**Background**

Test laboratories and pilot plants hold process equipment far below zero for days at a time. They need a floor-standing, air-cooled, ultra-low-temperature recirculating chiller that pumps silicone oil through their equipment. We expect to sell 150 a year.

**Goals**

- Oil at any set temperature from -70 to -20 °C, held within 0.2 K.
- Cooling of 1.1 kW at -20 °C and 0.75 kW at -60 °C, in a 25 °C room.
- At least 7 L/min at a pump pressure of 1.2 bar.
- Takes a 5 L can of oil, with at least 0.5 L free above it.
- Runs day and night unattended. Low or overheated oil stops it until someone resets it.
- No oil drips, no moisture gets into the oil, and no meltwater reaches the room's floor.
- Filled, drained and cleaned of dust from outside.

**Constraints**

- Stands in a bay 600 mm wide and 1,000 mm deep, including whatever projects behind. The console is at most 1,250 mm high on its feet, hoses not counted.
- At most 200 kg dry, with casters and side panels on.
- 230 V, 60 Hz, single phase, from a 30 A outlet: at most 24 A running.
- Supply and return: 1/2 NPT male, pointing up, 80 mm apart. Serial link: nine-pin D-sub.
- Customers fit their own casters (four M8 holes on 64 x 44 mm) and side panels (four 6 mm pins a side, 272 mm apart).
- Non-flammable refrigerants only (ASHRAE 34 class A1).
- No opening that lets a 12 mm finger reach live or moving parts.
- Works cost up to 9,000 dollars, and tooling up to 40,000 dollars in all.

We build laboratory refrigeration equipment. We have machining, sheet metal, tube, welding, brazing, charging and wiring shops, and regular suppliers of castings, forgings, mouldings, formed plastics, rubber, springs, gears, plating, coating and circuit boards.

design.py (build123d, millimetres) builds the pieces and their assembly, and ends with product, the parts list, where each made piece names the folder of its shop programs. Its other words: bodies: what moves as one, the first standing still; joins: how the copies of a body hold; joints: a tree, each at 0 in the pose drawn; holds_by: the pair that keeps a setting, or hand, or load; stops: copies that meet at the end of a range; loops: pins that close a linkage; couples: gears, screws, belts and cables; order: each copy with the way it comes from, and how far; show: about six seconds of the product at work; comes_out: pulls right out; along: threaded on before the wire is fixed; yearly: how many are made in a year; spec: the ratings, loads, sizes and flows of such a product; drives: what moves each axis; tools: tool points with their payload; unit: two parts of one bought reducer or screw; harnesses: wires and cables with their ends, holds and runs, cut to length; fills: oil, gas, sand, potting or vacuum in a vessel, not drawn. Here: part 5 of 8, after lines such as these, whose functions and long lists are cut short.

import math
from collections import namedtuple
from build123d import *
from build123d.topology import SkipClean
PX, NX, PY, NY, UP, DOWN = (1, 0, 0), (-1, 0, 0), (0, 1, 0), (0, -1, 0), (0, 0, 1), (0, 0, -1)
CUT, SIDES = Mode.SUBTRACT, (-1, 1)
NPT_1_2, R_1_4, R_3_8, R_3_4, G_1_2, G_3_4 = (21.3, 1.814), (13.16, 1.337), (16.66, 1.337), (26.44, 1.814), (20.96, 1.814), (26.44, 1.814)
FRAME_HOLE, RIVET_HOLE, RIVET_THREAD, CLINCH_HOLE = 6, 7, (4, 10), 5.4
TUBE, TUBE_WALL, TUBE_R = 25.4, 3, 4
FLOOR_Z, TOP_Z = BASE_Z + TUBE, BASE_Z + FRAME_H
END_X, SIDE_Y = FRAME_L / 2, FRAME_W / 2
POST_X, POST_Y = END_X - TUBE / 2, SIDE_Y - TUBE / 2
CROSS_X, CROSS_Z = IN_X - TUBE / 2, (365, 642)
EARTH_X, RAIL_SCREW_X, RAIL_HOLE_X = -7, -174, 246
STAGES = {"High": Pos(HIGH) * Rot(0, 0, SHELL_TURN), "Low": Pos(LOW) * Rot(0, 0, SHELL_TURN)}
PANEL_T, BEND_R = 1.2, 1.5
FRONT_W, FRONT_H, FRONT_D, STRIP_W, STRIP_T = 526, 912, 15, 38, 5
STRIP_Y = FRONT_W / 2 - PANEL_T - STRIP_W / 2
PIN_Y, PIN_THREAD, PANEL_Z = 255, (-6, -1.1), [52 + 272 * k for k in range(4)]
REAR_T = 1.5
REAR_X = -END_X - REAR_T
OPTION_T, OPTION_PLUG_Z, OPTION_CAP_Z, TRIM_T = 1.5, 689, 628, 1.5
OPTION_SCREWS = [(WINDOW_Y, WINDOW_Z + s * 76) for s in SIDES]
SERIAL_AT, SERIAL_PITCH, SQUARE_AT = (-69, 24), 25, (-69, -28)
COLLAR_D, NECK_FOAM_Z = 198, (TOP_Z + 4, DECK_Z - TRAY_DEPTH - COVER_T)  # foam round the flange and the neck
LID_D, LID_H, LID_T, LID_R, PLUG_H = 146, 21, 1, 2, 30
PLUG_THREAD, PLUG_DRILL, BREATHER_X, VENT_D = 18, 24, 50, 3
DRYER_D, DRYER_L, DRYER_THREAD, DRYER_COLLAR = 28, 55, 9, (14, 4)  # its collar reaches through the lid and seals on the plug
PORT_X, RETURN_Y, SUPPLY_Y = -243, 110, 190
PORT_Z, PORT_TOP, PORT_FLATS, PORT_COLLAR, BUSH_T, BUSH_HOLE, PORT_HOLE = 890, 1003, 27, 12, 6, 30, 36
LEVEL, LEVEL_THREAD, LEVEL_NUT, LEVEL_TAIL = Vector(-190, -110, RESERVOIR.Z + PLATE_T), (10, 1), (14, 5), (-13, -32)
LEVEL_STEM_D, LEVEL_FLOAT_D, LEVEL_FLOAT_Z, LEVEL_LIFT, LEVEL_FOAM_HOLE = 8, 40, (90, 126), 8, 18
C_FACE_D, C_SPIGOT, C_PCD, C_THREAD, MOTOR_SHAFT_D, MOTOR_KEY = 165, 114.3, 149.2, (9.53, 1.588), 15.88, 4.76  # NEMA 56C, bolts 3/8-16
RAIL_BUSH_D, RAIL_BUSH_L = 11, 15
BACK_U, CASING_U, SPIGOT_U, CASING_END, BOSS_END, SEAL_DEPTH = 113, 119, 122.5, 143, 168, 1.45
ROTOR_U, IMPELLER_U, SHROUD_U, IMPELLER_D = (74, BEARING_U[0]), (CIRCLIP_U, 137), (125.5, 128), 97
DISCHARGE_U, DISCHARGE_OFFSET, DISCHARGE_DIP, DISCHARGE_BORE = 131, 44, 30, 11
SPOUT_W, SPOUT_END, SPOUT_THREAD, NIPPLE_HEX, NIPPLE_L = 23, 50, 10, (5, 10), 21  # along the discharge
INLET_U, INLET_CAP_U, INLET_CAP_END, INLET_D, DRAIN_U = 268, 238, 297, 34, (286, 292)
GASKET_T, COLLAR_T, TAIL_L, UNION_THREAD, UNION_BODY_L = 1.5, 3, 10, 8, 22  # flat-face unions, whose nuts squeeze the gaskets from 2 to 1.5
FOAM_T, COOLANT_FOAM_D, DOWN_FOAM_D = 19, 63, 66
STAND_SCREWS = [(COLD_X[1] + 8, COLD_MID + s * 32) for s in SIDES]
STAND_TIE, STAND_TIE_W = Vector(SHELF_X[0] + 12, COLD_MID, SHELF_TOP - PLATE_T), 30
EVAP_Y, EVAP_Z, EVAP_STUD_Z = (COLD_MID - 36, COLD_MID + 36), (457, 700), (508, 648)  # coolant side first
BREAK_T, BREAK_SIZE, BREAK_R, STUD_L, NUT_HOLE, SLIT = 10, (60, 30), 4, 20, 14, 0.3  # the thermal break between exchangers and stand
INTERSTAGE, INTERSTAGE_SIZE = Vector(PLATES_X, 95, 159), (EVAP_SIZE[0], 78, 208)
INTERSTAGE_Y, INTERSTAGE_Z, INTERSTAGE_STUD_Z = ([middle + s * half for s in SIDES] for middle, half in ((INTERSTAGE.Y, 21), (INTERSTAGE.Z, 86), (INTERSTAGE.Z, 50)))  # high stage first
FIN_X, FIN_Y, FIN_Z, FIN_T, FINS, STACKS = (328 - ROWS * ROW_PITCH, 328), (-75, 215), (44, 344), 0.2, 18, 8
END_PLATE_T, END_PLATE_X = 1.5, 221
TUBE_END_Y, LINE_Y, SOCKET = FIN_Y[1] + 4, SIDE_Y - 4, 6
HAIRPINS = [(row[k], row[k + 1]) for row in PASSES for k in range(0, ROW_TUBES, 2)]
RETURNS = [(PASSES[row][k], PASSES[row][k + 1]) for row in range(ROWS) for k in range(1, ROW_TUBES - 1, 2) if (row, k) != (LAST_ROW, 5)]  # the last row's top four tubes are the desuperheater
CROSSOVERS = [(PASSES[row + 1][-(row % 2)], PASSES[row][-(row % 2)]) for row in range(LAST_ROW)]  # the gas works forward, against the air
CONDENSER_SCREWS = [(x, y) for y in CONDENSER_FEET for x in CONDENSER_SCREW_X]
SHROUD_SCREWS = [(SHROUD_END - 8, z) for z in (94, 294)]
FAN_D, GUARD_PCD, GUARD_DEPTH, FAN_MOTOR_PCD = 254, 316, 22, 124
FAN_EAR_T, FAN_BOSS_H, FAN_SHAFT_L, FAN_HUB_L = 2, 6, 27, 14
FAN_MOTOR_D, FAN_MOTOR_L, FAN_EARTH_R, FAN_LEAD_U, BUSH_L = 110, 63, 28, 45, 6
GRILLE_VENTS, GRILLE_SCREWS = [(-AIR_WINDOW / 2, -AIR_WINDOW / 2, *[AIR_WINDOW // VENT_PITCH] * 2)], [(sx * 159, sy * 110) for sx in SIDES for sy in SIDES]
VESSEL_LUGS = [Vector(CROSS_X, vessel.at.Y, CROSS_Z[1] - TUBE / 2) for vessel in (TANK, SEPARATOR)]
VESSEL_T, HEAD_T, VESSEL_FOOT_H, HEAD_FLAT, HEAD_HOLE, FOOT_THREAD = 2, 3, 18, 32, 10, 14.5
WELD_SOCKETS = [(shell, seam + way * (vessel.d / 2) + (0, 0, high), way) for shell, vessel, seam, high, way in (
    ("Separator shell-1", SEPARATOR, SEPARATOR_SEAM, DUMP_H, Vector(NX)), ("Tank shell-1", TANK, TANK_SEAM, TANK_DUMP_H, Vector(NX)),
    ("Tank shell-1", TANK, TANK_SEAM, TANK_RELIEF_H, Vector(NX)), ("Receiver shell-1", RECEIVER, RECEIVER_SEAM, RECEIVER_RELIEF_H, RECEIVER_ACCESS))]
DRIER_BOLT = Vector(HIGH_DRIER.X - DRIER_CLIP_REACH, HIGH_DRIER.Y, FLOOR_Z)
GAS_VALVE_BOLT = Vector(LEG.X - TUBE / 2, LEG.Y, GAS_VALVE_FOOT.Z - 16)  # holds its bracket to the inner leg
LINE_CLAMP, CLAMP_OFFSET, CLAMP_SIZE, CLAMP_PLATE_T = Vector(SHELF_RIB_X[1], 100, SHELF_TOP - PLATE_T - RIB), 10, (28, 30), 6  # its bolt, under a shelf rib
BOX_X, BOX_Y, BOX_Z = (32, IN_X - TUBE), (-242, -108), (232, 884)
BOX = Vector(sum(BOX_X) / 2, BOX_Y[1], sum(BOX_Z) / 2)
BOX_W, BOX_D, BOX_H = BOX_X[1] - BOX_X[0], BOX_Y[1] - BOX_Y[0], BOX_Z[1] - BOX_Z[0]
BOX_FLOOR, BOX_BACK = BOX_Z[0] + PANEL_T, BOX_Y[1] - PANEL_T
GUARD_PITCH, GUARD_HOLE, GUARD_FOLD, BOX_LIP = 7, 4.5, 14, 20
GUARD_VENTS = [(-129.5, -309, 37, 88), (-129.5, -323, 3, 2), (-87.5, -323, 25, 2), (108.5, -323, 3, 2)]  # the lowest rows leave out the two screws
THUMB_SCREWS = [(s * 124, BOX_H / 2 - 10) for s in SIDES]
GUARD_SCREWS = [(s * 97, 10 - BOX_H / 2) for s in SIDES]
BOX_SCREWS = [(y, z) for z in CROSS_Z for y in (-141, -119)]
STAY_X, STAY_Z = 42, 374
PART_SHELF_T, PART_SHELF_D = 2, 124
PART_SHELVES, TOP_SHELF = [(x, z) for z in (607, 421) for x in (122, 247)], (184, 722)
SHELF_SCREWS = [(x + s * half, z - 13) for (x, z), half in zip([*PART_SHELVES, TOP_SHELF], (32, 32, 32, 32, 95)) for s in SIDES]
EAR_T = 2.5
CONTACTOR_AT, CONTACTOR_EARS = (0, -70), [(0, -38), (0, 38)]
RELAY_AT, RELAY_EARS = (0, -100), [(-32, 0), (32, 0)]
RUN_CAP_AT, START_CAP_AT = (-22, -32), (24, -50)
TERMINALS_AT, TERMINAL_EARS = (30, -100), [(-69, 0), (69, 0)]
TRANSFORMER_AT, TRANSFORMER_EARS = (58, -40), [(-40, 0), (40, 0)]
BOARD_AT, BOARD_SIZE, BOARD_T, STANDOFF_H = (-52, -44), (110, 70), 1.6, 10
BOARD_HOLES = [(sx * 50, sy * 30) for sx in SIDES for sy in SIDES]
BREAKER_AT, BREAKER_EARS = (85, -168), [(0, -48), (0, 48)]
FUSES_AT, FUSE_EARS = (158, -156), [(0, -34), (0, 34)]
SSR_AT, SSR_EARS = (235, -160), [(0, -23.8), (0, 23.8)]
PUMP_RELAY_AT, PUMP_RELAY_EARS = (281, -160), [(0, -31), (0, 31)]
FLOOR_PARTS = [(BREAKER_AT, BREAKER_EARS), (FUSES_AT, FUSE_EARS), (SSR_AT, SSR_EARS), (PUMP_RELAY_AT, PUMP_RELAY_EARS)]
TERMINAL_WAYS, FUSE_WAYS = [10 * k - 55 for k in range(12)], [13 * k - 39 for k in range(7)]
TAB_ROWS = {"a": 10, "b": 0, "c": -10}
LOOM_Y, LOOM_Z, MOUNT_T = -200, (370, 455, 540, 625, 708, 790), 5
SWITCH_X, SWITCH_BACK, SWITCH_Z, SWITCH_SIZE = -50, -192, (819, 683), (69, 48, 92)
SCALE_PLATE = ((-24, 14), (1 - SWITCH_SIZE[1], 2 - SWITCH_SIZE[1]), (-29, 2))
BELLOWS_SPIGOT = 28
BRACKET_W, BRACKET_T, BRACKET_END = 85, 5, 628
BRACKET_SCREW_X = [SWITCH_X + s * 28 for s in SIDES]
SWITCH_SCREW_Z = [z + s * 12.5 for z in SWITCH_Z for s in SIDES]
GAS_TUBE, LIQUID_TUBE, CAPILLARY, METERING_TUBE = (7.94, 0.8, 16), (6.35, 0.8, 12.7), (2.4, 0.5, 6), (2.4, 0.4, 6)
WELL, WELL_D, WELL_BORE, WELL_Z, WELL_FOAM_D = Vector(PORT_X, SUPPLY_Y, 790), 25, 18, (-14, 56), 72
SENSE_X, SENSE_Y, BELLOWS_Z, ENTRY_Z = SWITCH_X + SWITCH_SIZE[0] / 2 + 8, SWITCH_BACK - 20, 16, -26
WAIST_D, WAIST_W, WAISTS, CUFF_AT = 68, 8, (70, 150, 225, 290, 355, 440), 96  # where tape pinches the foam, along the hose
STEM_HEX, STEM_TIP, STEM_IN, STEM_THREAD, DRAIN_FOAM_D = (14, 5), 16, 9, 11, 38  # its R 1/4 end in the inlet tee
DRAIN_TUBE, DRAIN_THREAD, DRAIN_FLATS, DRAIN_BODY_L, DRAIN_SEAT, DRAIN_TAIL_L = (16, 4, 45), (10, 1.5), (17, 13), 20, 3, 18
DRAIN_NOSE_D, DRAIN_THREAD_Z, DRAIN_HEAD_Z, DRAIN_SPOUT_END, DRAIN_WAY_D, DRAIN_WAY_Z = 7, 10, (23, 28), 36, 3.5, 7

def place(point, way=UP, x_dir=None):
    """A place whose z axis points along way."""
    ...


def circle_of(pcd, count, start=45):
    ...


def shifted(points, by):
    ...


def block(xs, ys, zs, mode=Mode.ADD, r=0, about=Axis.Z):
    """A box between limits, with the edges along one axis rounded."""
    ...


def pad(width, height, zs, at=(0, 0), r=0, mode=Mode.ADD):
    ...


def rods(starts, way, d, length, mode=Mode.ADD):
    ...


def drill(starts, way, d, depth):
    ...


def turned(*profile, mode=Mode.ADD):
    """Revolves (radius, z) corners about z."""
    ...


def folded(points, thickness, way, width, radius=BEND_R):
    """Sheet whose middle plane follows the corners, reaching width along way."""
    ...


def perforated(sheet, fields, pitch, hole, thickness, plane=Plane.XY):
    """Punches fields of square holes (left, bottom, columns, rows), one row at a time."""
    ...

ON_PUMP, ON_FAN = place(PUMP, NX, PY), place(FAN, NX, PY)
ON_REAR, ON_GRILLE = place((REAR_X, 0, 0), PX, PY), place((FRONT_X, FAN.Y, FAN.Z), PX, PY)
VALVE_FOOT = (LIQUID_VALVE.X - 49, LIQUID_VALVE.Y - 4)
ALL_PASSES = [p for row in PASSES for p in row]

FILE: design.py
def guard_sheet():
    """Its long edges are folded into the box, which keeps the mesh flat"""
    t = PANEL_T
    x, y = BOX_W / 2 - 1.5 * t - 0.3, BOX_LIP + 2 - BOX_H / 2
    with BuildPart() as guard:
        pad(2 * (x - t / 2 - BEND_R) - 2, BOX_H, (0, t))
        folded([(-x, y, -GUARD_FOLD), (-x, y, t / 2), (x, y, t / 2), (x, y, -GUARD_FOLD)], t, PY, -2 * y)
        drill(THUMB_SCREWS + GUARD_SCREWS, UP, 4.5, t)
    return guard.part


def make_guard():
    return perforated(guard_sheet(), GUARD_VENTS, GUARD_PITCH, GUARD_HOLE, PANEL_T)


def make_thumb_screw():
    with BuildPart() as screw:
        turned((0, -10), (2, -10), (2, 0), (5, 0), (5, 3), (6.5, 3), (6.5, 8), (4.5, 10), (0, 10))
        pad(13, 1.2, (8.5, 10), mode=CUT)
    return screw.part


def part_shelf(width, screws):
    """Its top lies on z = 0 and its back flange on y = 0."""
    t = PART_SHELF_T
    x, front = -width / 2, t / 2 - PART_SHELF_D
    folded([(x, -t / 2, -24), (x, -t / 2, -t / 2), (x, front, -t / 2), (x, front, -10)], t, PX, width, t)
    drill([(s * screws, 0, -13) for s in SIDES], NY, 4.5, t)


def make_contactor_shelf():
    with BuildPart() as shelf:
        part_shelf(96, 32)
        drill(shifted(CONTACTOR_EARS, CONTACTOR_AT), DOWN, CLINCH_HOLE, PART_SHELF_T)
    return shelf.part


def make_starter_shelf():
    with BuildPart() as shelf:
        part_shelf(96, 32)
        drill(shifted(RELAY_EARS, RELAY_AT), DOWN, CLINCH_HOLE, PART_SHELF_T)
        drill([RUN_CAP_AT, START_CAP_AT], DOWN, 9, PART_SHELF_T)
    return shelf.part


def make_control_shelf():
    with BuildPart() as shelf:
        part_shelf(222, 95)
        drill(shifted(TERMINAL_EARS, TERMINALS_AT) + shifted(TRANSFORMER_EARS, TRANSFORMER_AT), DOWN, CLINCH_HOLE, PART_SHELF_T)
        drill(shifted(BOARD_HOLES, BOARD_AT), DOWN, 4.2, PART_SHELF_T)
    return shelf.part


def mounting_base(width, length, ears):
    pad(width, length, (0, EAR_T), r=3)
    drill(ears, UP, 4.5, EAR_T)


def make_contactor():
    with BuildPart() as contactor:
        mounting_base(50, 88, CONTACTOR_EARS)
        pad(50, 62, (EAR_T, 45), r=2)
        pad(44, 26, (45, 62), r=2)
        rods([(x, s * 22, 45) for x in (-14, 0, 14) for s in SIDES], UP, 9, 4)
    return contactor.part


def make_start_relay():
    with BuildPart() as relay:
        mounting_base(76, 30, RELAY_EARS)
        pad(50, 42, (EAR_T, 42), r=4)
    return relay.part


def capacitor(d, high):
    with BuildPart() as can:
        turned((0, -12), (4, -12), (4, 0), (d / 2, 0), (d / 2, high), (d / 2 - 2, high), (d / 2 - 2, high - 2), (0, high - 2))
    return can.part


def make_terminal_block():
    with BuildPart() as terminals:
        mounting_base(150, 30, TERMINAL_EARS)
        pad(124, 30, (EAR_T, 34))
        for x in TERMINAL_WAYS:
            pad(8.4, 30, (26, 34), (x, 0), mode=CUT)
        rods([(x, y, 26) for x in TERMINAL_WAYS for y in TAB_ROWS.values()], UP, 6.5, 3)
    return terminals.part


def make_transformer():
    with BuildPart() as transformer:
        mounting_base(92, 40, TRANSFORMER_EARS)
        pad(66, 30, (EAR_T, 60))
        block((-22, 22), (-29, 29), (12, 50), r=6, about=Axis.X)
    return transformer.part


def make_breaker():
    with BuildPart() as breaker:
        mounting_base(36, 108, BREAKER_EARS)
        pad(36, 82, (EAR_T, 50))
        pad(36, 45, (50, 70))
        pad(32, 8, (70, 80), (0, 6), 2)
    return breaker.part


def make_fuse_holder():
    with BuildPart() as holder:
        mounting_base(94, 80, FUSE_EARS)
        for x in FUSE_WAYS:
            pad(12, 56, (EAR_T, 34), (x, 0), 2)
    return holder.part


def make_pump_relay():
    with BuildPart() as relay:
        mounting_base(34, 72, PUMP_RELAY_EARS)
        pad(34, 52, (EAR_T, 36), r=2)
    return relay.part


def make_solid_state_relay():
    with BuildPart() as relay:
        pad(45, 58, (EAR_T, 23), r=3)
        for x, y in SSR_EARS:
            pad(12, 14, (EAR_T, 23), (x, y), mode=CUT)
        mounting_base(45, 58, SSR_EARS)
    return relay.part


def make_tie_mount():
    with BuildPart() as mount:
        pad(25, 25, (0, 1.5), r=2)
        pad(10, 8, (1.5, MOUNT_T))
        pad(5.5, 8, (1.5, 3.5), mode=CUT)
    return mount.part


def make_timer_board():
    """Latches a trip, holds each compressor off for three minutes after a stop, and lights the alarm."""
    with BuildPart() as board:
        pad(*BOARD_SIZE, (0, BOARD_T))
        drill(BOARD_HOLES, UP, 3.2, BOARD_T)
    return board.part


def make_switch_bracket():
    """Hangs under the top rail; the origin is at the rail's underside, over the web's face."""
    with BuildPart() as bracket:
        t, top = BRACKET_T, TOP_Z - TUBE
        folded([(-BRACKET_W / 2, -SIDE_Y - SWITCH_BACK, -t / 2), (-BRACKET_W / 2, t / 2, -t / 2), (-BRACKET_W / 2, t / 2, BRACKET_END - top)], t, PX, BRACKET_W, 1.5 * t)
        drill([(x - SWITCH_X, -POST_Y - SWITCH_BACK) for x in BRACKET_SCREW_X], DOWN, FRAME_HOLE, t)
        drill([(0, 0, z - top) for z in SWITCH_SCREW_Z], PY, 4.5, t)
    return bracket.part


def make_pressure_switch():
    w, d, h = SWITCH_SIZE
    with BuildPart() as switch:
        block((-w / 2, w / 2), (-d, 0), (-h / 2, h / 2), r=4, about=Axis.X)
        block((-22, 12), (-d, 1 - d), (-27, 0), CUT)
        block(*SCALE_PLATE, CUT)
        rods([(w / 2, SENSE_Y - SWITCH_BACK, ENTRY_Z)], PX, 18, 4)
        for z in (ENTRY_Z - 14, ENTRY_Z + 11):
            block((w / 2, w / 2 + 5), (4 - d, -4), (z, z + 3))  # ribs beside the cable entry
        drill([(w / 2, SENSE_Y - SWITCH_BACK, BELLOWS_Z)], NX, BELLOWS_SPIGOT, 3)
        drill([(0, 0, z - SWITCH_Z[0]) for z in SWITCH_SCREW_Z[:2]], NY, 4, 8)
    return switch.part


def make_switch_bellows():
    bore = CAPILLARY[0] / 2 + 0.05
    with BuildPart() as bellows:
        turned((0, -3), (BELLOWS_SPIGOT / 2, -3), (BELLOWS_SPIGOT / 2, 0), (19, 0), (19, 2), (17, 2), (17, 10), (15, 12), (4, 12), (4, 14), (bore, 14), (bore, 14 - SOCKET), (0, 14 - SOCKET))
    return bellows.part


def make_switch_scale():
    with BuildPart() as window:
        face = SCALE_PLATE[1][0]
        block(*SCALE_PLATE)
        for x in range(-18, 10, 4):
            for z in (-22, -10):
                block((x, x + 0.6), (face, face + 0.3), (z, z + 5), CUT)
    return window.part


# ---------------------------------------------------------------- the product

GREY, PALE, BLACK, RED, MAROON = "#bdbebf paint", "#d2d2cf paint", "#1c1d20 paint", "#b3202a paint", "#5a2228 paint"
FOAM, BLACK_PLASTIC, ZINC = "#2b2b2d rubber", "black plastic", "zinc steel"
S235, DC01, GALV, SS304, SS316 = "mild steel S235", "steel DC01", "galvanised steel DX51D", "stainless steel 304", "stainless steel 316"
P355 = "pressure vessel steel P355"
FVMQ = "fluorosilicone rubber FVMQ"  # for the lid, which stays warm; plain silicone rubber swells in the coolant


def made(material, finish, *names, **more):
    return {name: {"folder": name.lower().replace(" ", "_"), "material": material, "finish": finish or material, **more} for name in names}


def unit(what, finish, grams, material="steel", **more):
    return {"bought": what, "finish": finish, "grams": grams, "material": material, **more}


def insulation(bore, outside, grams):
    return unit(f"closed-cell foam pipe insulation {bore} x {outside}, cut to length", FOAM, grams, "foam")


def thread(male, d, pitch, start, end):
    return {"male": male, "d": d, "pitch": pitch, "from": start, "to": end}


def axial(male, d, pitch, start, end, places=((0, 0),)):
    return [thread(male, d, pitch, [x, y, start], [x, y, end]) for x, y in places]


def copies(name, last, first=1):
    return [f"{name}-{k}" for k in range(first, last + 1)]


def one(name):
    return name if name[0] == "@" or name.rpartition("-")[2].isdigit() else f"{name}-1"


def chain(how, *names):
    return [[one(a), one(b), how] for a, b in zip(names, names[1:])]


def onto(how, host, *names):
    return [[one(name), one(host), how] for name in names]


def put(way, travel, *names):
    return {"put": [one(name) for name in names], "from": list(way), "travel": travel}


def led(path, *names):
    return {"put": [one(name) for name in names], "path": path}


def in_place(how, *names):
    return {"put": [one(name) for name in names], "in_place": how}


def group(name, first, *steps, inside=()):
    """inside: the moving parts that a bought first piece comes with."""
    return {"group": name, "steps": [{"put": [one(copy) for copy in (first, *inside)]}, *steps]}


def slid_on(pipe, name):
    return {"put": [one(name)], "along": one(pipe)}


def from_sides(way, travel, near, far):
    """Fasteners that are reached through the two open sides."""
    return [led([list(Vector(way) * travel), [0, s * 280, 0]], *names) for s, names in zip(SIDES, (near, far))]


PUMP_MOTOR = "induction motor NEMA 56C 230 V 370 W 3450 rpm with thermal protector"
FAN_MOTOR = "condenser fan motor 230 V 130 W 3200 rpm with thermal protector"
HIGH_COMPRESSOR, LOW_COMPRESSOR = (f"hermetic piston compressor {gas} with motor 1 hp 230 V 7 A and overload protector" for gas in ("R404A", "R508B"))
RUNNING_GEAR = {"crankshaft": 2500, "rod": 60, "piston": 280}  # grams
GAS_SOLENOID, LIQUID_SOLENOID = (f"solenoid valve 1/4, normally closed, 230 V {watts} W" for watts in (10, 8))
COUPLING, MAINS_SWITCH = "magnetic coupling 4 N m, inner rotor clad in 316", "rotary switch 2-pole 250 V 10 A with finger-safe terminals"
LEVEL_SWITCH = "float level switch for -100 C with high-limit thermostat, opens on low level or above 40 C, 24 V 2 A"
# Settings in bar. Each cut-out lies a tenth or more under its stage's relief valve, and that at its vessel's rating.
# The low stage is charged by weight with 0.33 kg of R508B, and rests at 4 bar. More backs up in the interstage condenser and warms the evaporator.
DUMP_BAR, LOW_CUT_OUT, TANK_BAR, HIGH_CUT_OUT, VESSEL_BAR = 21, 23, 26, 27, 31
PRESSURE_SWITCH = f"high-pressure switch 8 to 32 bar, set to {HIGH_CUT_OUT} in the high stage and to {LOW_CUT_OUT} in the low, 250 V 16 A"
THERMOCOUPLE = "type T thermocouple with miniature plug"
TIE, GREY_TIE, BLACK_TIE = (unit("cable tie 4.8", finish, 2, "PA6", flexible=True) for finish in ("#d8d8d0 plastic", "#77787a plastic", BLACK_PLASTIC))

PIECES = {
    **made(S235, GREY, "Front post", "Rear post", "Pump rail", "Bottom rail", "Switch rail", "Top rail", "End rail", "Cross tube", "Shelf rail", "Shelf end",
           "Outer leg", "Inner leg", "Floor rib", "Floor", "Deck", "Shelf plate", "Shelf rib", "Box rail", "Box stay", "Caster plate", "Clip post"),
    **made("rubber NBR", "black rubber", "Foot pad"),
    **made(DC01, PALE, "Front panel", "Duct half", "Grille", "Rear panel"),
    **made(S235, PALE, "Panel strip", threads=axial(False, 4, 0.7, STRIP_T, 0, [(PIN_Y - STRIP_Y, z - sum(PANEL_Z) / 4) for z in PANEL_Z])),
    **made("stainless steel 303", None, "Panel pin", threads=axial(True, 4, 0.7, *PIN_THREAD)),
    **made("aluminium 5052-H32", None, "Option plate", "Switch bracket"),
    **made("ABS V0", "#c2c4c8 plastic", "Top cover"),  # the console houses mains terminals
    **made("ABS", "#c2c4c8 plastic", "Cover block", "Drip pan", "Cold box pan"),
    **made("aluminium 5052-H32", BLACK, "Connector plate"),
    **made("aluminium 5052-H32", "#ececea paint", "Control plate"),
    **made(SS304, None, "Reservoir shell", "Reservoir bottom", "Outlet stub", "Return stub", "Reservoir flange", "Lid", "Down pipe", "Pump pipe", "Supply pipe",
           "Return pipe", "Exchanger stand", "Stand tie", "Float lever"),
    **made(SS304, BLACK, "Motor flange", "Lantern tube", "Pump flange"),
    **made("phenolic laminate", "#6b4a2b plastic", "Thermal spacer", "Exchanger pad"),
    **made("foam", FOAM, "Reservoir jacket", "Jacket filler", "Jacket end", "Elbow cuff", "Lantern jacket", "Pump jacket", "Inlet jacket", "Inlet cap",
           "Cold box rear", "Cold box front", "Cold box left", "Cold box right", "Cold box lid", "Cold box floor",
           "Coil box rear", "Coil box left", "Coil box right", "Coil box lid", "Stand liner", "Nut plug"),
    **made("rubber EPDM", "black rubber", "Neck ring"),
    **made("UHMW-PE", "white plastic", "Lid plug", threads=[*axial(False, 6, 1, 0, -PLUG_THREAD), *axial(False, 8, 1.25, -PLUG_H, PLUG_THREAD - PLUG_H, [(BREATHER_X, 0)]),
                                                      *axial(False, 8, 1.25, 0, -DRYER_THREAD - 1, [(BREATHER_X, 0)])]),
    **made("PTFE", "white plastic", "Port bush"),
    **made("acetal (POM)", BLACK_PLASTIC, "Port plate", "Port yoke"),
    **made(SS316, None, "Port", threads=[*axial(True, *NPT_1_2, PORT_TOP - PORT_Z, PORT_TOP - PORT_Z - 18), *axial(True, 20, 1.5, 10, 30)]),
    **made(SS316, None, "Can", "Back plate", "Bearing spacer", "Impeller", "Probe well"),
    **made(SS316, None, "Drain valve", threads=axial(False, *DRAIN_THREAD, DRAIN_BODY_L, DRAIN_THREAD_Z - 2)),
    **made(SS316, None, "Drain plug", threads=axial(True, *DRAIN_THREAD, DRAIN_THREAD_Z, DRAIN_HEAD_Z[0] - 3)),
    **made(SS316, None, "Pump shaft", threads=[*axial(True, 8, 1.25, ROTOR_U[0] - 10, ROTOR_U[0] - 2), *axial(True, 8, 1.25, IMPELLER_U[1] + 10, IMPELLER_U[1] + 2)]),
    **made(SS316, None, "Pump casing", threads=[*axial(False, *R_3_4, BOSS_END, BOSS_END - 16),
                                                thread(False, *R_3_8, *([x, -DISCHARGE_OFFSET, DISCHARGE_U] for x in (SPOUT_END, SPOUT_END - SPOUT_THREAD)))]),
    **made(SS316, None, "Discharge nipple", threads=[*axial(True, *R_3_8, 2 - SPOUT_THREAD, NIPPLE_HEX[0] - 2.5), *axial(True, *G_1_2, NIPPLE_L, NIPPLE_L - UNION_THREAD)]),
    **made(SS316, None, "Inlet tee", threads=[*axial(True, *R_3_4, BOSS_END - 13, BOSS_END + 2), *axial(False, *R_1_4, DRAIN_U[1], DRAIN_U[1] - STEM_THREAD)]),
    **made("steel C45", ZINC, "Drive hub"),
    **made("copper", None, "Feed tail", "Liquid tail", "Feed stub", "Suction stub", "Hairpin", "Return bend", "High discharge line", "Condenser line", "High liquid line",
           "Dip tube", "Valve link", "High suction line", "Low discharge line", "Separator line", "Cooler stub", "Gas line", "Coil line", "Bypass line", "Low liquid line",
           "Feed line", "Low suction line", "Crossover bend", "Dump line", "Tank line"),
    **made("copper", None, "Bypass capillary", "Oil capillary", "Tank capillary", flexible=True),
    **made(SS304, None, "Low capillary", "High sensing tube", "Low sensing tube", flexible=True),
    **made("brass C360", None, "Feed cap"),
    **made(S235, BLACK, "Tank shell", "Tank nipple", "Separator shell", "Separator boss", "Vessel lug", "Weld socket"),
    **made(S235, "steel", "Separator baffle", "Float seat"),
    **made("stainless steel 303", None, "Float needle"),
    **made(S235, MAROON, "Receiver shell", "Receiver boss"),
    **made(P355, MAROON, "Receiver bottom", "Receiver top"),
    **made(S235, BLACK, "Tank foot", threads=axial(False, 8, 1.25, 0, FOOT_THREAD)),
    **made(P355, BLACK, "Tank head", "Separator bottom", "Separator top"),
    **made(DC01, BLACK, "Fan shroud"),
    **made("aluminium 3003-H14", None, "Fin stack"),
    **made(GALV, ZINC, "Left end plate", "Right end plate", "Valve bracket", "Gas valve bracket", "Contactor shelf", "Starter shelf", "Control shelf", "Drip plate"),
    **made(DC01, RED, "Electrical box", "Guard"),
    **made("FR4", "#1d6b3a plastic", "Timer board"),
    "High compressor": unit(HIGH_COMPRESSOR, BLACK, 20500), "High terminal cover": unit(HIGH_COMPRESSOR, BLACK_PLASTIC, 90, "PBT-GF30 V0"),
    "Low compressor": unit(LOW_COMPRESSOR, BLACK, 21800), "Low terminal cover": unit(LOW_COMPRESSOR, BLACK_PLASTIC, 80, "PBT-GF30 V0"),
    **{f"{stage} {name}": unit(compressor, "steel", grams) for stage, compressor in zip(STAGES, (HIGH_COMPRESSOR, LOW_COMPRESSOR)) for name, grams in RUNNING_GEAR.items()},
    "Compressor grommet": unit("compressor mounting grommet with sleeve", "#3a2a26 rubber", 30, "rubber"),
    "Pump motor": unit(PUMP_MOTOR, "#77787a paint", 11500, threads=axial(False, *C_THREAD, 0, -18, circle_of(C_PCD, 4))),
    "Pump motor shaft": unit(PUMP_MOTOR, "steel", 135), "Pump lead bush": unit(PUMP_MOTOR, BLACK_PLASTIC, 2, "PA6"),
    "Outer magnet": unit(COUPLING, "nickel", 330),
    "Inner magnet": unit(COUPLING, SS316, 440, SS316),
    # Ceramic balls and a PEEK cage run in thin silicone oil without grease; the C4 play outlasts the fits at -80 C
    **{f"Bearing {name} ring": {"bought": "BEARING 6000 hybrid C4, silicon nitride balls, PEEK cage", "material": "stainless steel 440C"} for name in ("outer", "inner")},
    "Circlip": unit("retaining ring DIN 472 26 x 1.2", SS316, 1, SS316, flexible=True),
    "Shaft nut": unit("all-metal lock nut DIN 980 M8", SS316, 6, SS316, threads=axial(False, 8, 1.25, 0, 8)),
    "Union body": unit("flat-face union, male weld end G 3/4 x 19.05", SS316, 55, SS316, threads=axial(True, *G_3_4, 0, 11)),
    "Union tail": unit("flat-face union, weld tail G 1/2 x 12.7", SS316, 6, SS316),
    "Inlet nut": unit("union nut G 3/4", SS316, 35, SS316, threads=axial(False, *G_3_4, -GASKET_T - UNION_THREAD, 1.5)),
    "Discharge nut": unit("union nut G 1/2", SS316, 24, SS316, threads=axial(False, *G_1_2, -GASKET_T - UNION_THREAD, 1.5)),
    # The gaskets are drawn as their nuts squeeze them, 1.5 thick
    "Inlet gasket": unit("expanded PTFE flat gasket 24 x 17 x 2", "white plastic", 1, "PTFE"),
    "Discharge gasket": unit("expanded PTFE flat gasket 18.5 x 11 x 2", "white plastic", 1, "PTFE"),
    "Level gasket": unit("expanded PTFE flat gasket 17 x 10 x 2", "white plastic", 1, "PTFE"),
    "Motor key": unit("parallel key 3/16 x 1 1/4 in", "steel", 5),
    "Pump key": unit("parallel key DIN 6885 3 x 3 x 12", SS316, 1, SS316),
    "Can seal": unit("spring-energised PTFE face seal 61.4 x 1/16 in, inside pressure, to -200 C", "white plastic", 1, "PTFE"),
    "Casing seal": unit("spring-energised PTFE face seal 106.4 x 1/16 in, inside pressure, to -200 C", "white plastic", 2, "PTFE"),
    "Bellows": unit("metal bellows 19.05 x 80 with weld ends, 6 mm axial and 4 mm lateral travel", SS316, 32, SS316),
    "Level switch": unit(LEVEL_SWITCH, SS316, 45, SS316, threads=axial(True, *LEVEL_THREAD, 0, LEVEL_TAIL[0])), "Level float": unit(LEVEL_SWITCH, SS316, 20, SS316),
    "Level nut": unit("all-metal lock nut M10 x 1, 14 across flats", SS316, 4, SS316, threads=axial(False, *LEVEL_THREAD, 0, LEVEL_NUT[1])),
    "Lid seal": {"bought": "ORING 129.5x4 60 Shore A", "material": FVMQ},
    "Fan motor": unit(FAN_MOTOR, "#55575a paint", 2900, threads=axial(False, 4, 0.7, FAN_MOTOR_L, FAN_MOTOR_L - 10, [(-FAN_EARTH_R, 0)])),
    "Fan motor shaft": unit(FAN_MOTOR, "steel", 24), "Fan lead bush": unit(FAN_MOTOR, BLACK_PLASTIC, 1, "PA6"),
    "Fan blade": unit("five-blade axial impeller 254, bore 8", "aluminium", 130, "aluminium", threads=[thread(False, 5, 0.8, [12, 0, FAN_HUB_L / 2], [4, 0, FAN_HUB_L / 2])]),
    "Fan guard": unit("wire basket guard and motor mount 254", ZINC, 520, threads=axial(False, 4, 0.7, GUARD_DEPTH, GUARD_DEPTH - FAN_BOSS_H, circle_of(FAN_MOTOR_PCD, 4))),
    "Evaporator": unit("brazed plate heat exchanger 110 x 289, 26 plates, 45 bar", SS316, 3700, SS316,
                       threads=[thread(True, 6, 1, [0, 0, z - sum(EVAP_Z) / 2], [STUD_L, 0, z - sum(EVAP_Z) / 2]) for z in EVAP_STUD_Z]),
    "Interstage condenser": unit("brazed plate heat exchanger 78 x 208, 26 plates, 45 bar", SS316, 1900, SS316,
                                 threads=[thread(True, 6, 1, [0, 0, z - INTERSTAGE.Z], [STUD_L, 0, z - INTERSTAGE.Z]) for z in INTERSTAGE_STUD_Z]),
    # At a start, with both solenoid valves shut, or as it warms at rest, the low stage's discharge side spills into the expansion tank
    "Dump valve": unit(f"inlet pressure regulator, opens at {DUMP_BAR} bar, orifice 4, 5/16 solder ends", "brass", 190, "brass"),
    "Tank relief valve": unit(f"refrigerant relief valve, set to {TANK_BAR} bar, 5/16 solder end", "brass", 70, "brass"),
    "Receiver relief valve": unit(f"refrigerant relief valve, set to {VESSEL_BAR} bar, 5/16 solder end", "brass", 70, "brass"),
    "Tap saddle": unit("braze-on saddle 5/16 for capillary 2.4", "copper", 4, "copper"),
    "Tube clip": unit("self-adhesive rubber clip for two capillaries", "black rubber", 3, "rubber EPDM"),
    "Line clamp": unit("jaw of a one-bolt tube clamp for 8 mm", BLACK_PLASTIC, 8, "PP"),
    "Clamp plate": unit("weld plate M5 for a one-bolt tube clamp", GREY, 38, S235, threads=axial(False, 5, 0.8, -CLAMP_PLATE_T, 0)),
    "Clamp washer": unit("washer ISO 7093 M5", ZINC, 1.2),
    "Drier clip": unit("rubber-lined P-clip 42 x 20", ZINC, 25),
    "Suction switch": unit("low-pressure cartridge switch, opens below -0.3 bar and closes above 0.7 bar, 1/4 solder tube, 250 V 6 A", BLACK_PLASTIC, 35, "brass"),
    "Gas tee": unit("wrought reducing tee 5/16 x 1/4 x 1/4", "copper", 10, "copper"),
    "Line coupling": unit("wrought slip coupling 5/16", "copper", 3, "copper"),
    "Float": unit("float ball 50 with slotted boss, 40 bar", SS304, 26, SS304),
    "Float pin": unit("spring pin ISO 8752 2 x 16", "steel", 0.3),
    "Expansion valve": unit("thermostatic expansion valve R404A 2 kW, 1/4 solder ends, with bulb", "brass", 260, "brass"),
    "Bulb strap": unit("bulb clip 10 x 0.5", "copper", 3, "copper", flexible=True), "Thermostat strap": unit("bulb clip 10 x 0.5", "copper", 2, "copper", flexible=True),
    "High drier": unit("solid-core filter drier 42 x 110", BLACK, 220),
    "Low drier": unit("molecular-sieve filter drier 19 x 90", "copper", 50, "copper"),
    "Hot gas valve": unit(GAS_SOLENOID, "#7c6f50 paint", 110, "brass", threads=axial(False, 4, 0.7, -12, -4)),
    "Hot gas coil": unit(GAS_SOLENOID, "#6d7073 plastic", 220, "PBT-GF30 V0"),
    "Liquid valve": unit(LIQUID_SOLENOID, "#6c6f64 paint", 110, "brass", threads=axial(False, 4, 0.7, -12, -4)),
    "Liquid coil": unit(LIQUID_SOLENOID, "#55575a plastic", 170, "PBT-GF30 V0"),
    "Hot gas plunger": unit(GAS_SOLENOID, "steel", 8, "stainless steel 430"), "Liquid plunger": unit(LIQUID_SOLENOID, "steel", 8, "stainless steel 430"),
    # When it opens, the low stage condenses at -10 C and 20.7 bar, just under the dump valve's setting
    "Interstage thermostat": unit("sealed cartridge thermostat 12 x 36, closes below -25 C and opens above -15 C, 24 V 2 A", "brass", 15, "brass"),
    "Service valve": unit("access valve 1/4 flare with cap", "brass", 25, "brass"),
    "Loop hose": unit("corrugated stainless hose DN12 x 900, swivels 1/2 NPT female", SS316, 420, SS316,
                      threads=axial(False, *NPT_1_2, -14, 0, [(0, 0), (0, SUPPLY_Y - RETURN_Y)])),
    "Drain hose": unit("smooth-bore PTFE hose 8 x 16, stainless braid and cover, for -100 C", "#33241e plastic", 35, "PTFE"),
    "Hose ferrule": unit("swage ferrule for PTFE hose DN8", SS304, 9, SS304),
    "Hose stem": unit("swage stem for PTFE hose DN8, R 1/4 male", SS316, 20, SS316, threads=axial(True, *R_1_4, STEM_TIP, STEM_HEX[1])),
    "Hose sleeve": insulation(18, 78, 200), "Port cuff": insulation(32, 84, 10), "Port sleeve": insulation(22, 60, 6),
    "Down sleeve": insulation(19, DOWN_FOAM_D, 35), "Pump sleeve": insulation(13, COOLANT_FOAM_D, 120), "Supply sleeve": insulation(13, COOLANT_FOAM_D, 45),
    "Return sleeve": insulation(13, COOLANT_FOAM_D, 30), "Well sleeve": insulation(WELL_D, WELL_FOAM_D, 25), "Neck sleeve": insulation(140, COLLAR_D, 35),
    "High suction sleeve": insulation(13, 38, 20), "Low suction sleeve": insulation(13, 50, 70), "Feed sleeve": insulation(13, 40, 32),
    "Liquid sleeve": insulation(6, 20, 6), "Link sleeve": insulation(6, 20, 5), "Stub sleeve": insulation(6, 20, 3), "Drier sleeve": insulation(19, 38, 5),
    "Riser sleeve": insulation(6, 20, 2), "Level cuff": insulation(6, LEVEL_FOAM_HOLE, 1), "Drain cuff": unit("foam tape 3 x 20", FOAM, 1, "foam"),
    "Probe cuff": unit("foam tape 3 x 50", FOAM, 4, "foam"), "Nut cuff": unit("foam tape 3 x 25", FOAM, 3, "foam"),
    "Flange wrap": unit("foam tape 3 x 12", FOAM, 14, "foam"), "Tank wrap": unit("foam tape 3 x 20", FOAM, 2, "foam"),
    "Gas sleeve": insulation(8, 20, 4), "Coil sleeve": insulation(6, 20, 6), "Bypass sleeve": insulation(6, 20, 1), "Tee wrap": unit("foam tape 3 x 25", FOAM, 1, "foam"),
    "Hose cuff": unit("foam tape 3 x 100", FOAM, 25, "foam"), "Valve wrap": unit("foam tape 3 x 50", FOAM, 2, "foam"), "Feed cuff": unit("foam tape 3 x 50", FOAM, 2, "foam"),
    "Upper wrap": unit("foam tape 3 x 60", FOAM, 2, "foam"), "Lower wrap": unit("foam tape 3 x 60", FOAM, 2, "foam"),
    "Inlet cuff": unit("foam tape 3 x 50", FOAM, 18, "foam"), "Discharge cuff": unit("foam tape 3 x 25", FOAM, 4, "foam"),
    "Hose tape": unit("foam tape 3 x 8", "#1e1e20 rubber", 2, "foam", flexible=True),
    "Suction tape": unit("foam tape 3 x 25", FOAM, 1, "foam", flexible=True),
    "Hose tie": GREY_TIE, "Long hose tie": GREY_TIE, "Feed tie": TIE, "Valve tie": BLACK_TIE, "Large pump tie": BLACK_TIE, "Small pump tie": BLACK_TIE,
    "Lid knob": unit("mushroom knob 55, stud M6x16", BLACK_PLASTIC, 38, "bakelite", threads=axial(True, 6, 1, 0, -16)),
    "Breather": unit("two-way breather valve M8, opens at 5 mbar", SS316, 12, SS316, threads=axial(True, 8, 1.25, 0, 2 - PLUG_THREAD)),
    "Drying cartridge": unit("drying cartridge 28 x 55, M8 with sealing collar, 15 g of indicating silica gel", "#d98a3a plastic", 30, "PC", threads=axial(True, 8, 1.25, 0, -DRYER_THREAD)),
    "Window trim": unit("edge trim for 1.5 sheet, cut to length", "black rubber", 10, "rubber", flexible=True),
    "Option cap": unit("snap-in pull plug 32", BLACK_PLASTIC, 8, "PA6"),
    "Large plug": unit("snap-in blanking plug 32", BLACK_PLASTIC, 3, "PA6"),
    "Medium plug": unit("snap-in blanking plug 22", BLACK_PLASTIC, 2, "PA6"),
    "Small plug": unit("snap-in blanking plug 19", BLACK_PLASTIC, 1, "PA6"),
    "Square plug": unit("snap-in blanking plug 28 x 28", BLACK_PLASTIC, 3, "PA6"),
    "Cord gland": unit("cable gland M25", BLACK_PLASTIC, 20, "PA6", threads=axial(True, 25, 1.5, 0, -10)),
    "Gland nut": unit("gland lock nut M25", BLACK_PLASTIC, 3, "PA6", threads=axial(False, 25, 1.5, 0, 6)),
    "Drain grommet": unit("grommet 16 x 22", "black rubber", 2, "rubber"),
    "Tie mount": unit("self-adhesive tie mount 25 x 25", "white plastic", 1, "ABS"),
    "Box grommet": unit("grommet 22 x 28", "black rubber", 2, "rubber"),
    "Serial socket": unit("D-sub socket, 9 pins", ZINC, 8, threads=axial(False, 3, 0.5, 0, -3, circle_of(SERIAL_PITCH, 2, 0))),
    "Jack screw": unit("D-sub jack screw M3", "brass", 1, "brass", threads=axial(True, 3, 0.5, 0, -5)),
    "Controller": unit("PID temperature controller 1/8 DIN, Pt100 input, two logic outputs, RS232, finger-safe terminals, 230 V 8 W", BLACK_PLASTIC, 280, "PC"),
    "Hour meter": unit("hour meter 48 x 28, finger-safe terminals, 230 V 1 W", BLACK_PLASTIC, 45, "PC"),
    "Alarm lamp": unit("panel lamp 48 x 20, 24 V 1 W", "#cfc9a8 plastic", 12, "PC"),
    "Mains switch": unit(MAINS_SWITCH, "#b9b9b6 plastic", 60, "PA6", threads=axial(True, 22, 1.5, 0, -10)),
    "Switch nut": unit(MAINS_SWITCH, BLACK_PLASTIC, 2, "PA6", threads=axial(False, 22, 1.5, 0, 6)),
    "Mains knob": unit(MAINS_SWITCH, "#a5a5a2 plastic", 12, "PA6"),

    "Probe": unit("Pt100 probe 3.2 x 90", SS316, 6, SS316), "Probe fitting": unit("compression fitting 1/8 with weld end, bored through", SS316, 14, SS316),
    "Thermocouple plug": unit(THERMOCOUPLE, "#4585e6 plastic", 4, "PA6"),
    "Copper pin": unit(THERMOCOUPLE, "copper", 0.3, "copper"), "Constantan pin": unit(THERMOCOUPLE, "nickel", 0.3), "Plug insert": unit(THERMOCOUPLE, "brass", 0.2, "brass"),
    "Thermocouple lead": unit(THERMOCOUPLE, "#e2605e plastic", 3, "PVC", flexible=True), "Copper lead": unit(THERMOCOUPLE, "#3f86c0 plastic", 3, "PVC", flexible=True),
    "Pressure switch": unit(PRESSURE_SWITCH, "#eeece4 plastic", 340, threads=[thread(False, 4, 0.7, [0, 0, z - SWITCH_Z[0]], [0, -8, z - SWITCH_Z[0]]) for z in SWITCH_SCREW_Z[:2]]),
    "Switch scale": unit(PRESSURE_SWITCH, "#26282c plastic", 2, "PC"), "Switch bellows": unit(PRESSURE_SWITCH, "blackened steel", 40),
    "Contactor": unit("contactor 2-pole 25 A, coil 24 V 6 W", "#3c3d40 plastic", 280, "PA6"),
    "Start relay": unit("potential start relay 35 A 230 V", "#d9d6cc plastic", 120, "PA6"),
    "Run capacitor": unit("motor run capacitor 30 uF 440 V", "aluminium", 220, "aluminium", threads=axial(True, 8, 1.25, 0, -12)),
    "Start capacitor": unit("motor start capacitor 145 uF 330 V with 15k bleed resistor", BLACK_PLASTIC, 160, "bakelite", threads=axial(True, 8, 1.25, 0, -12)),
    "Terminal block": unit("barrier terminal block with three tabs a way and three jumpers, 12 ways, 30 A 300 V", "#b9c2cc plastic", 150, "PA6"),
    "Transformer": unit("control transformer 230 V to 24 V 40 VA", "#9aa0a6 paint", 800),
    "Breaker": unit("circuit breaker 2-pole 25 A 250 V", "#d5d5d2 plastic", 240, "PA6"),
    "Fuse holder": unit("fuse holder, 7 ways, two feed bars, with time-lag fuses 4 x 12 A, 2 x 6 A and 2 A 250 V", BLACK_PLASTIC, 220, "PA6"),
    "Pump relay": unit("power relay 2-pole 25 A, coil 24 V 2 W", "#3c3d40 plastic", 90, "PA6"),
    "Solid state relay": unit("solid-state relay, two channels, 10 A 240 V", BLACK_PLASTIC, 90, "PA6"),
    "Thumb screw": unit("knurled panel screw M4x10", SS304, 7, SS304, threads=axial(True, 4, 0.7, 0, -10)),
    "Weld nut": unit("weld nut DIN 929 M8", GREY, 6, S235, threads=axial(False, 8, 1.25, 0, 6.5)),
    "Rail bush": unit("weld-in threaded bush M8, 11 x 15", GREY, 5, S235, threads=axial(False, 8, 1.25, 0, RAIL_BUSH_L)),
    "Cover insert": {"bought": "INSERT M5x9.5"},
    "Frame nut": unit("flush rivet nut M5", ZINC, 1.5, threads=axial(False, 5, 0.8, *RIVET_THREAD)),
    "Tube spacer": unit("spacer 8 x 5.3 x 25", ZINC, 5), "Option spacer": unit("spacer washer 8 x 4.3 x 1.5", ZINC, 0.4),
    "Flange bolt": unit("hexagon bolt 3/8-16 UNC x 3/4 with locking patch", ZINC, 17, threads=axial(True, *C_THREAD, 0, -19)),
    "Nut M6": unit("all-metal lock nut DIN 980 M6", SS316, 3, SS316, threads=axial(False, 6, 1, 0, 6)),
    "Seat washer": unit("fender washer 8.4 x 38 x 1.5", ZINC, 12),
    "Mount washer": unit("washer ISO 7093 M8", ZINC, 6),
    "Plate stud": {"bought": "STUD M4x12", "finish": BLACK},
    "Control stud": {"bought": "STUD M4x12", "finish": "#ececea paint"},
    "Earth stud": {"bought": "STUD M4x12", "finish": "blackened steel"},
    **{name: {"bought": f"{size} with locking patch"} for name, size in {
        "Hanger screw": "ISO7045 M5x16", "Screw M4": "ISO7045 M4x8", "Switch screw": "ISO7045 M4x12", "Board screw": "ISO7045 M3x6",
        "Floor bolt": "ISO4017 M5x12", "Bracket bolt": "ISO4017 M5x16", "Short mount bolt": "ISO4017 M8x45", "Foot bolt": "ISO4017 M8x16",
        "Cover screw": "ISO4017 M5x35", "Clamp bolt": "ISO4017 M5x25", "Hub screw": "ISO4026 M6x10", "Fan screw": "ISO4026 M5x8"}.items()},
    # These also carry the earth from piece to piece; their captive washers are not drawn
    **{name: {"bought": f"{size} with toothed washer"} for name, size in {
        "Front screw": "ISO7045 M5x35", "Frame screw": "ISO7045 M5x12", "Earth screw": "ISO7045 M5x16", "Sheet screw": "ISO7045 M4x8", "Fan earth screw": "ISO7045 M4x6"}.items()},
    **{name: {"bought": size} for name, size in {
        "Plate screw": "ISO7045 M4x12", "Nut M4": "ISO10511 M4", "Nut M8": "ISO7040 M8",
        "Earth nut": "ISO4032 M4", "Nut M5": "ISO4032 M5", "Clinch nut": "CLINCH M4", "Standoff": "STANDOFF M3x10"}.items()},
    "Casing screw": {"bought": "ISO4762 M4x40 with locking patch", "material": SS316, "finish": SS316},
    "Port nut": {"bought": "ISO4035 M20x1.5 with all-metal lock", "material": SS304, "finish": SS304},
}

SLEEVES = [("Down sleeve", "Down pipe"), ("Pump sleeve", "Pump pipe"), ("Supply sleeve", "Supply pipe"), ("Well sleeve", "Probe well"), ("Return sleeve", "Return pipe"),
           ("High suction sleeve", "High suction line"), ("Low suction sleeve", "Low suction line"), ("Feed sleeve", "Feed line"),
           ("Liquid sleeve", "Low liquid line"), ("Drier sleeve", "Low drier"), ("Link sleeve", "Valve link"), ("Stub sleeve", "Feed stub"),
           ("Riser sleeve", "High liquid line"), ("Gas sleeve", "Gas line"), ("Coil sleeve", "Coil line"), ("Bypass sleeve", "Bypass line")]

SLOPE_MOUNTS = [f"Tie mount-{k}" for k in (9, 12, 13)]
ON_SHELVES, ON_TOP_SHELF = [Pos(x, BOX_BACK, z) for x, z in PART_SHELVES], Pos(TOP_SHELF[0], BOX_BACK, TOP_SHELF[1])

# The frame's M5 rivet nuts: the copy that each is set in, its mouth, and the way into it
FRAME_NUTS = [
    *[("Floor-1", (*at, FLOOR_Z), DOWN) for at in (*CONDENSER_SCREWS[:2], *STAND_SCREWS, VALVE_FOOT)],
    *[("Bottom rail-1", (*at, FLOOR_Z), DOWN) for at in CONDENSER_SCREWS[2:]],
    *[("Pump rail-1", (x, -POST_Y, FLOOR_Z), DOWN) for x in (EARTH_X, RAIL_SCREW_X)],
    *[(f"Rear post-{k}", (-END_X, s * POST_Y, z), PX) for k, s in enumerate(SIDES, 1) for z in PANEL_Z],
    *[(f"Cross tube-{CROSS_Z.index(z) + 1}", (BOX_X[1], y, z), PX) for y, z in BOX_SCREWS],
    *[("Cross tube-2", at, UP) for at in VESSEL_LUGS],
    *[("Switch rail-1", (x, -POST_Y, TOP_Z - TUBE), UP) for x in BRACKET_SCREW_X],
    ("Shelf plate-1", STAND_TIE, UP),
    ("Box stay-1", (STAY_X + 2, BOX.Y, STAY_Z), PY),
    ("Inner leg-1", GAS_VALVE_BOLT, PX),
    ("Floor-1", DRIER_BOLT, DOWN),
]

# Sheet screws, and the clinch nuts of the same numbers: the copy that holds the nut, the place of the screw's head, and the grip between them
SHEET_FIXINGS = [
    *[(f"{side} end plate-1", place((x, y + s * (END_PLATE_T + PANEL_T), z), (0, s, 0)), PANEL_T + END_PLATE_T)
      for side, s, y in zip(("Left", "Right"), SIDES, FIN_Y) for x, z in SHROUD_SCREWS],
    *[("Fan shroud-1", ON_FAN * Pos(x, y, 2), 2 + PANEL_T) for x, y in circle_of(GUARD_PCD, 4)],
    *[("Electrical box-1", place((x, BOX_BACK - PART_SHELF_T, z), NY), PART_SHELF_T + PANEL_T) for x, z in SHELF_SCREWS],
    *[(f"{kind} shelf-{k}", shelf * Pos(x, y, EAR_T), EAR_T + PART_SHELF_T)
      for kind, shelves, ears in (("Contactor", ON_SHELVES[:2], shifted(CONTACTOR_EARS, CONTACTOR_AT)), ("Starter", ON_SHELVES[2:], shifted(RELAY_EARS, RELAY_AT)),
                                  ("Control", [ON_TOP_SHELF], shifted(TERMINAL_EARS, TERMINALS_AT) + shifted(TRANSFORMER_EARS, TRANSFORMER_AT)))
      for k, shelf in enumerate(shelves, 1) for x, y in ears],
    *[("Electrical box-1", Pos(x, y, BOX_FLOOR + EAR_T), EAR_T + PANEL_T) for at, ears in FLOOR_PARTS for x, y in shifted(ears, at)],
    *[("Rear panel-1", place((REAR_X - TRIM_T - OPTION_T, y, z), NX), OPTION_T + TRIM_T + REAR_T) for y, z in OPTION_SCREWS],
    *[("Front panel-1", ON_GRILLE * Pos(x, y, PANEL_T), 2 * PANEL_T) for x, y in GRILLE_SCREWS],
]
GUARD_NUTS = copies("Clinch nut", len(SHEET_FIXINGS) + 4, len(SHEET_FIXINGS) + 1)

JOINS = [
    # MIG-welded frame
    *chain("weld", "Pump rail", "Rear post-1", "End rail-1", "Rear post-2", "Bottom rail", "Front post-2", "End rail-2", "Front post-1", "Pump rail"),
    *chain("weld", "Switch rail", "Rear post-1", "End rail-3", "Rear post-2", "Top rail", "Front post-2", "End rail-4", "Front post-1", "Switch rail"),
    *onto("weld", "Floor", "Pump rail", "Bottom rail", *copies("End rail", 2), *copies("Floor rib", 2), "Inner leg", *copies("Weld nut", 6)),
    *onto("weld", "Pump rail", "Caster plate-1", "Caster plate-3", *copies("Floor rib", 2), *copies("Rail bush", 2)),
    *onto("weld", "Bottom rail", "Caster plate-2", "Caster plate-4", *copies("Floor rib", 2), "Outer leg"),
    *onto("weld", "Deck", "Switch rail", "Top rail", "End rail-3"),
    *[[tube, post, "weld"] for tube in copies("Cross tube", 2) for post in copies("Front post", 2)],
    *chain("weld", "Outer leg", "Shelf end", "Shelf rail", "Cross tube-1", "Box rail", "Inner leg", "Shelf rib-1", "Shelf rail", "Shelf rib-2"), *chain("weld", "Box stay", "Box rail", "Clip post"),
    *chain("weld", "Clamp plate", "Shelf rib-2"),
    *onto("weld", "Shelf plate", "Shelf rail", "Shelf end", "Cross tube-1", "Box rail", *copies("Shelf rib", 2), *copies("Weld nut", 10, 7)),
    *[[f"Foot pad-{k}", f"Caster plate-{k}", "glue"] for k in range(1, 5)],
    *[[f"Frame nut-{k}", host, "crimp"] for k, (host, *_) in enumerate(FRAME_NUTS, 1)],
    *[[f"Clinch nut-{k}", host, "press"] for k, (host, *_) in enumerate(SHEET_FIXINGS, 1)],
    # Panels and cover
    *onto("weld", "Front panel", *copies("Panel strip", 2), *copies("Duct half", 2)),
    *onto("glue", "Rear panel", "Window trim"),
    *onto("snap", "Option plate", "Medium plug-2", "Option cap"),
    *onto("glue", "Top cover", *copies("Cover block", 4), "Neck ring"), *[[f"Cover insert-{k}", f"Cover block-{k}", "press"] for k in range(1, 5)],
    *onto("snap", "Top cover", "Hour meter", "Alarm lamp"),
    *onto("snap", "Connector plate", "Large plug", "Medium plug-1", "Small plug", "Square plug"),
    *onto("press", "Connector plate", *copies("Plate stud", 4), "Earth stud-1"), *onto("press", "Control plate", *copies("Control stud", 4), "Earth stud-2"),
    *onto("snap", "Control plate", "Controller"),
    # TIG-welded coolant loop
    *chain("weld", "Reservoir flange", "Reservoir shell", "Reservoir bottom", "Outlet stub"), *chain("weld", "Union body", "Bellows", "Down pipe", "Inlet tee"),
    *chain("weld", "Reservoir shell", "Return stub", "Return pipe", "Port-1"),
    *chain("weld", "Union tail", "Pump pipe"), *onto("weld", "Probe well", "Probe fitting", "Supply pipe", "Port-2"),
    *chain("crimp", "Probe fitting", "Probe"),  # by a ferrule under its nut, which can be undone
    *chain("solder", "Pump pipe", "Evaporator", "Supply pipe"),  # silver-brazed by torch
    *chain("weld", "Stand tie", "Exchanger stand"),
    *chain("weld", "Motor flange", "Lantern tube", "Pump flange"),
    *chain("glue", "Outer magnet", "Drive hub"),
    *onto("snap", "Back plate", "Circlip"),
    *onto("crimp", "Drain hose", "Hose stem", "Drain valve", *copies("Hose ferrule", 2)), *chain("crimp", "Hose ferrule-1", "Hose stem"), *chain("crimp", "Hose ferrule-2", "Drain valve"),
    *chain("solder", "Suction switch", "High compressor", "High discharge line", "Hairpin-18"),
    *chain("solder", "Hairpin-5", "Condenser line", "Receiver boss", "Dip tube", "High drier", "High liquid line", "Expansion valve", "Feed stub",
           "Feed tail", "Interstage condenser", "Suction stub", "High suction line", "High compressor", "Service valve-1"),
    *chain("weld", "Tank foot-3", "Receiver bottom", "Receiver shell", "Receiver top", "Receiver boss"), *chain("solder", "Service valve-4", "Receiver shell"),
    *[[f"Weld socket-{k}", shell, "weld"] for k, (shell, *_) in enumerate(WELD_SOCKETS, 1)], *chain("solder", "Receiver relief valve", "Weld socket-4"),
    *[[strap, one(held), "clamp"] for strap in copies("Bulb strap", 2) for held in ("Suction stub", "Expansion valve")],
    *chain("solder", "High discharge line", "Tap saddle-1", "High sensing tube", "Switch bellows-1"),
    *[["Thermostat strap-1", one(held), "clamp"] for held in ("Feed tail", "Interstage thermostat")],
    *[[f"{bend} bend-{k}", f"Hairpin-{ALL_PASSES.index(end) // 2 + 1}", "solder"]
      for bend, pairs in (("Return", RETURNS), ("Crossover", CROSSOVERS)) for k, ends in enumerate(pairs, 1) for end in ends],
    *[[pin, plate, "crimp"] for pin in copies("Hairpin", len(HAIRPINS)) for plate in (*copies("Fin stack", STACKS), "Left end plate-1", "Right end plate-1")],  # expanded from inside
    *chain("solder", "Low compressor", "Low discharge line", "Separator boss", "Separator line", "Line coupling", "Cooler stub", "Hairpin-20"),
    *chain("solder", "Hairpin-19", "Gas line", "Gas tee", "Coil line", "Interstage condenser", "Liquid tail", "Low liquid line", "Liquid valve", "Valve link", "Low drier", "Low capillary",
           "Evaporator", "Low suction line", "Low compressor", "Service valve-2"),
    *chain("solder", "Weld socket-1", "Dump line", "Dump valve", "Tank line", "Weld socket-2"), *chain("solder", "Tank relief valve", "Weld socket-3"),
    *chain("solder", "Gas tee", "Bypass line", "Hot gas valve", "Bypass capillary", "Feed cap", "Feed line", "Evaporator"),
    *chain("solder", "Float seat", "Oil capillary", "Low compressor", "Tank capillary", "Tank nipple"),
    *chain("solder", "Gas line", "Tap saddle-2", "Low sensing tube", "Switch bellows-2"),
    *chain("weld", "Tank foot-1", "Tank head-1", "Tank shell", "Tank head-2", "Tank nipple"),
    *chain("weld", "Vessel lug-1", "Tank shell"), *chain("weld", "Vessel lug-2", "Separator shell"),
    *chain("weld", "Tank foot-2", "Separator bottom", "Separator shell", "Separator top", "Separator boss"), *onto("weld", "Separator shell", "Float seat", *copies("Separator baffle", 3)),
    *chain("solder", "Service valve-3", "Separator shell"), *chain("solder", "Float", "Float lever"), *chain("press", "Float pin", "Float seat"),
    # Insulation, with contact cement
    *chain("glue", "Jacket filler", "Reservoir jacket", "Reservoir shell"), *chain("glue", "Jacket end", "Reservoir bottom"),
    *chain("glue", "Flange wrap", "Reservoir flange"), *chain("glue", "Neck sleeve", "Reservoir shell"), *chain("glue", "Level cuff", "Jacket end"),
    *onto("glue", "Deck", *copies("Nut cuff", 2)), *chain("glue", "Tank wrap", "Tank shell"), *chain("glue", "Drip pan", "Drip plate"),
    *onto("glue", "Clip post", *copies("Tube clip", 4)), *onto("glue", "Shelf plate", *copies("Tube clip", 6, 5)),
    *chain("glue", "Lantern jacket", "Pump jacket", "Pump casing"), *onto("glue", "Inlet tee", "Inlet jacket", "Inlet cap"),
    *chain("glue", "Inlet cuff", "Down sleeve"), *chain("glue", "Discharge cuff", "Pump sleeve"), *chain("glue", "Tee wrap", "Gas tee"), *chain("glue", "Probe cuff", "Probe fitting"),
    *chain("glue", "Cold box floor", "Exchanger stand", "Cold box front", "Cold box left", "Cold box rear", "Cold box right", "Cold box lid"),
    *chain("glue", "Cold box right", "Cold box front", "Coil box left", "Coil box rear", "Coil box right", "Cold box front", "Coil box lid"),
    *onto("glue", "Cold box front", *copies("Nut plug", 4)), *chain("glue", "Stand liner", "Exchanger stand"), *chain("glue", "Drain cuff", "Inlet cap"),
    *onto("glue", "Cold box pan", "Exchanger stand", "Cold box floor", "Cold box front", "Coil box left", "Coil box rear", "Coil box right"),  # the stand's foot is bedded in sealant
    *onto("glue", "Cold box right", "Upper wrap", "Lower wrap"), *chain("glue", "Feed cuff", "Feed sleeve"), *chain("glue", "Valve wrap", "Expansion valve"),
    *[[one(foam), one(pipe), "glue"] for foam, pipe in SLEEVES], *[[f"Port sleeve-{k}", f"Port-{k}", "glue"] for k in (1, 2)],
    *onto("glue", "Loop hose", "Hose sleeve", "Elbow cuff"), *onto("glue", "Low suction sleeve", "Suction tape"),
    *onto("glue", "Low suction sleeve", "Thermocouple lead", "Copper lead"),  # their junction is taped to the line under the sleeve
    *onto("glue", "Hose sleeve", "Hose cuff", "Port cuff", *copies("Hose tape", len(WAISTS))),
    *onto("tie", "Hose sleeve", "Hose tie", "Long hose tie"), *chain("tie", "Feed tie", "Feed cuff"),
    *chain("tie", "Valve tie", "Hot gas coil"), *chain("tie", "Valve tie", "Inner leg"),
    *chain("tie", "Large pump tie", "Lantern jacket"), *chain("tie", "Small pump tie", "Pump jacket"),
    # Electrics
    *[[f"Switch bellows-{k}", f"Pressure switch-{k}", "crimp"] for k in (1, 2)],
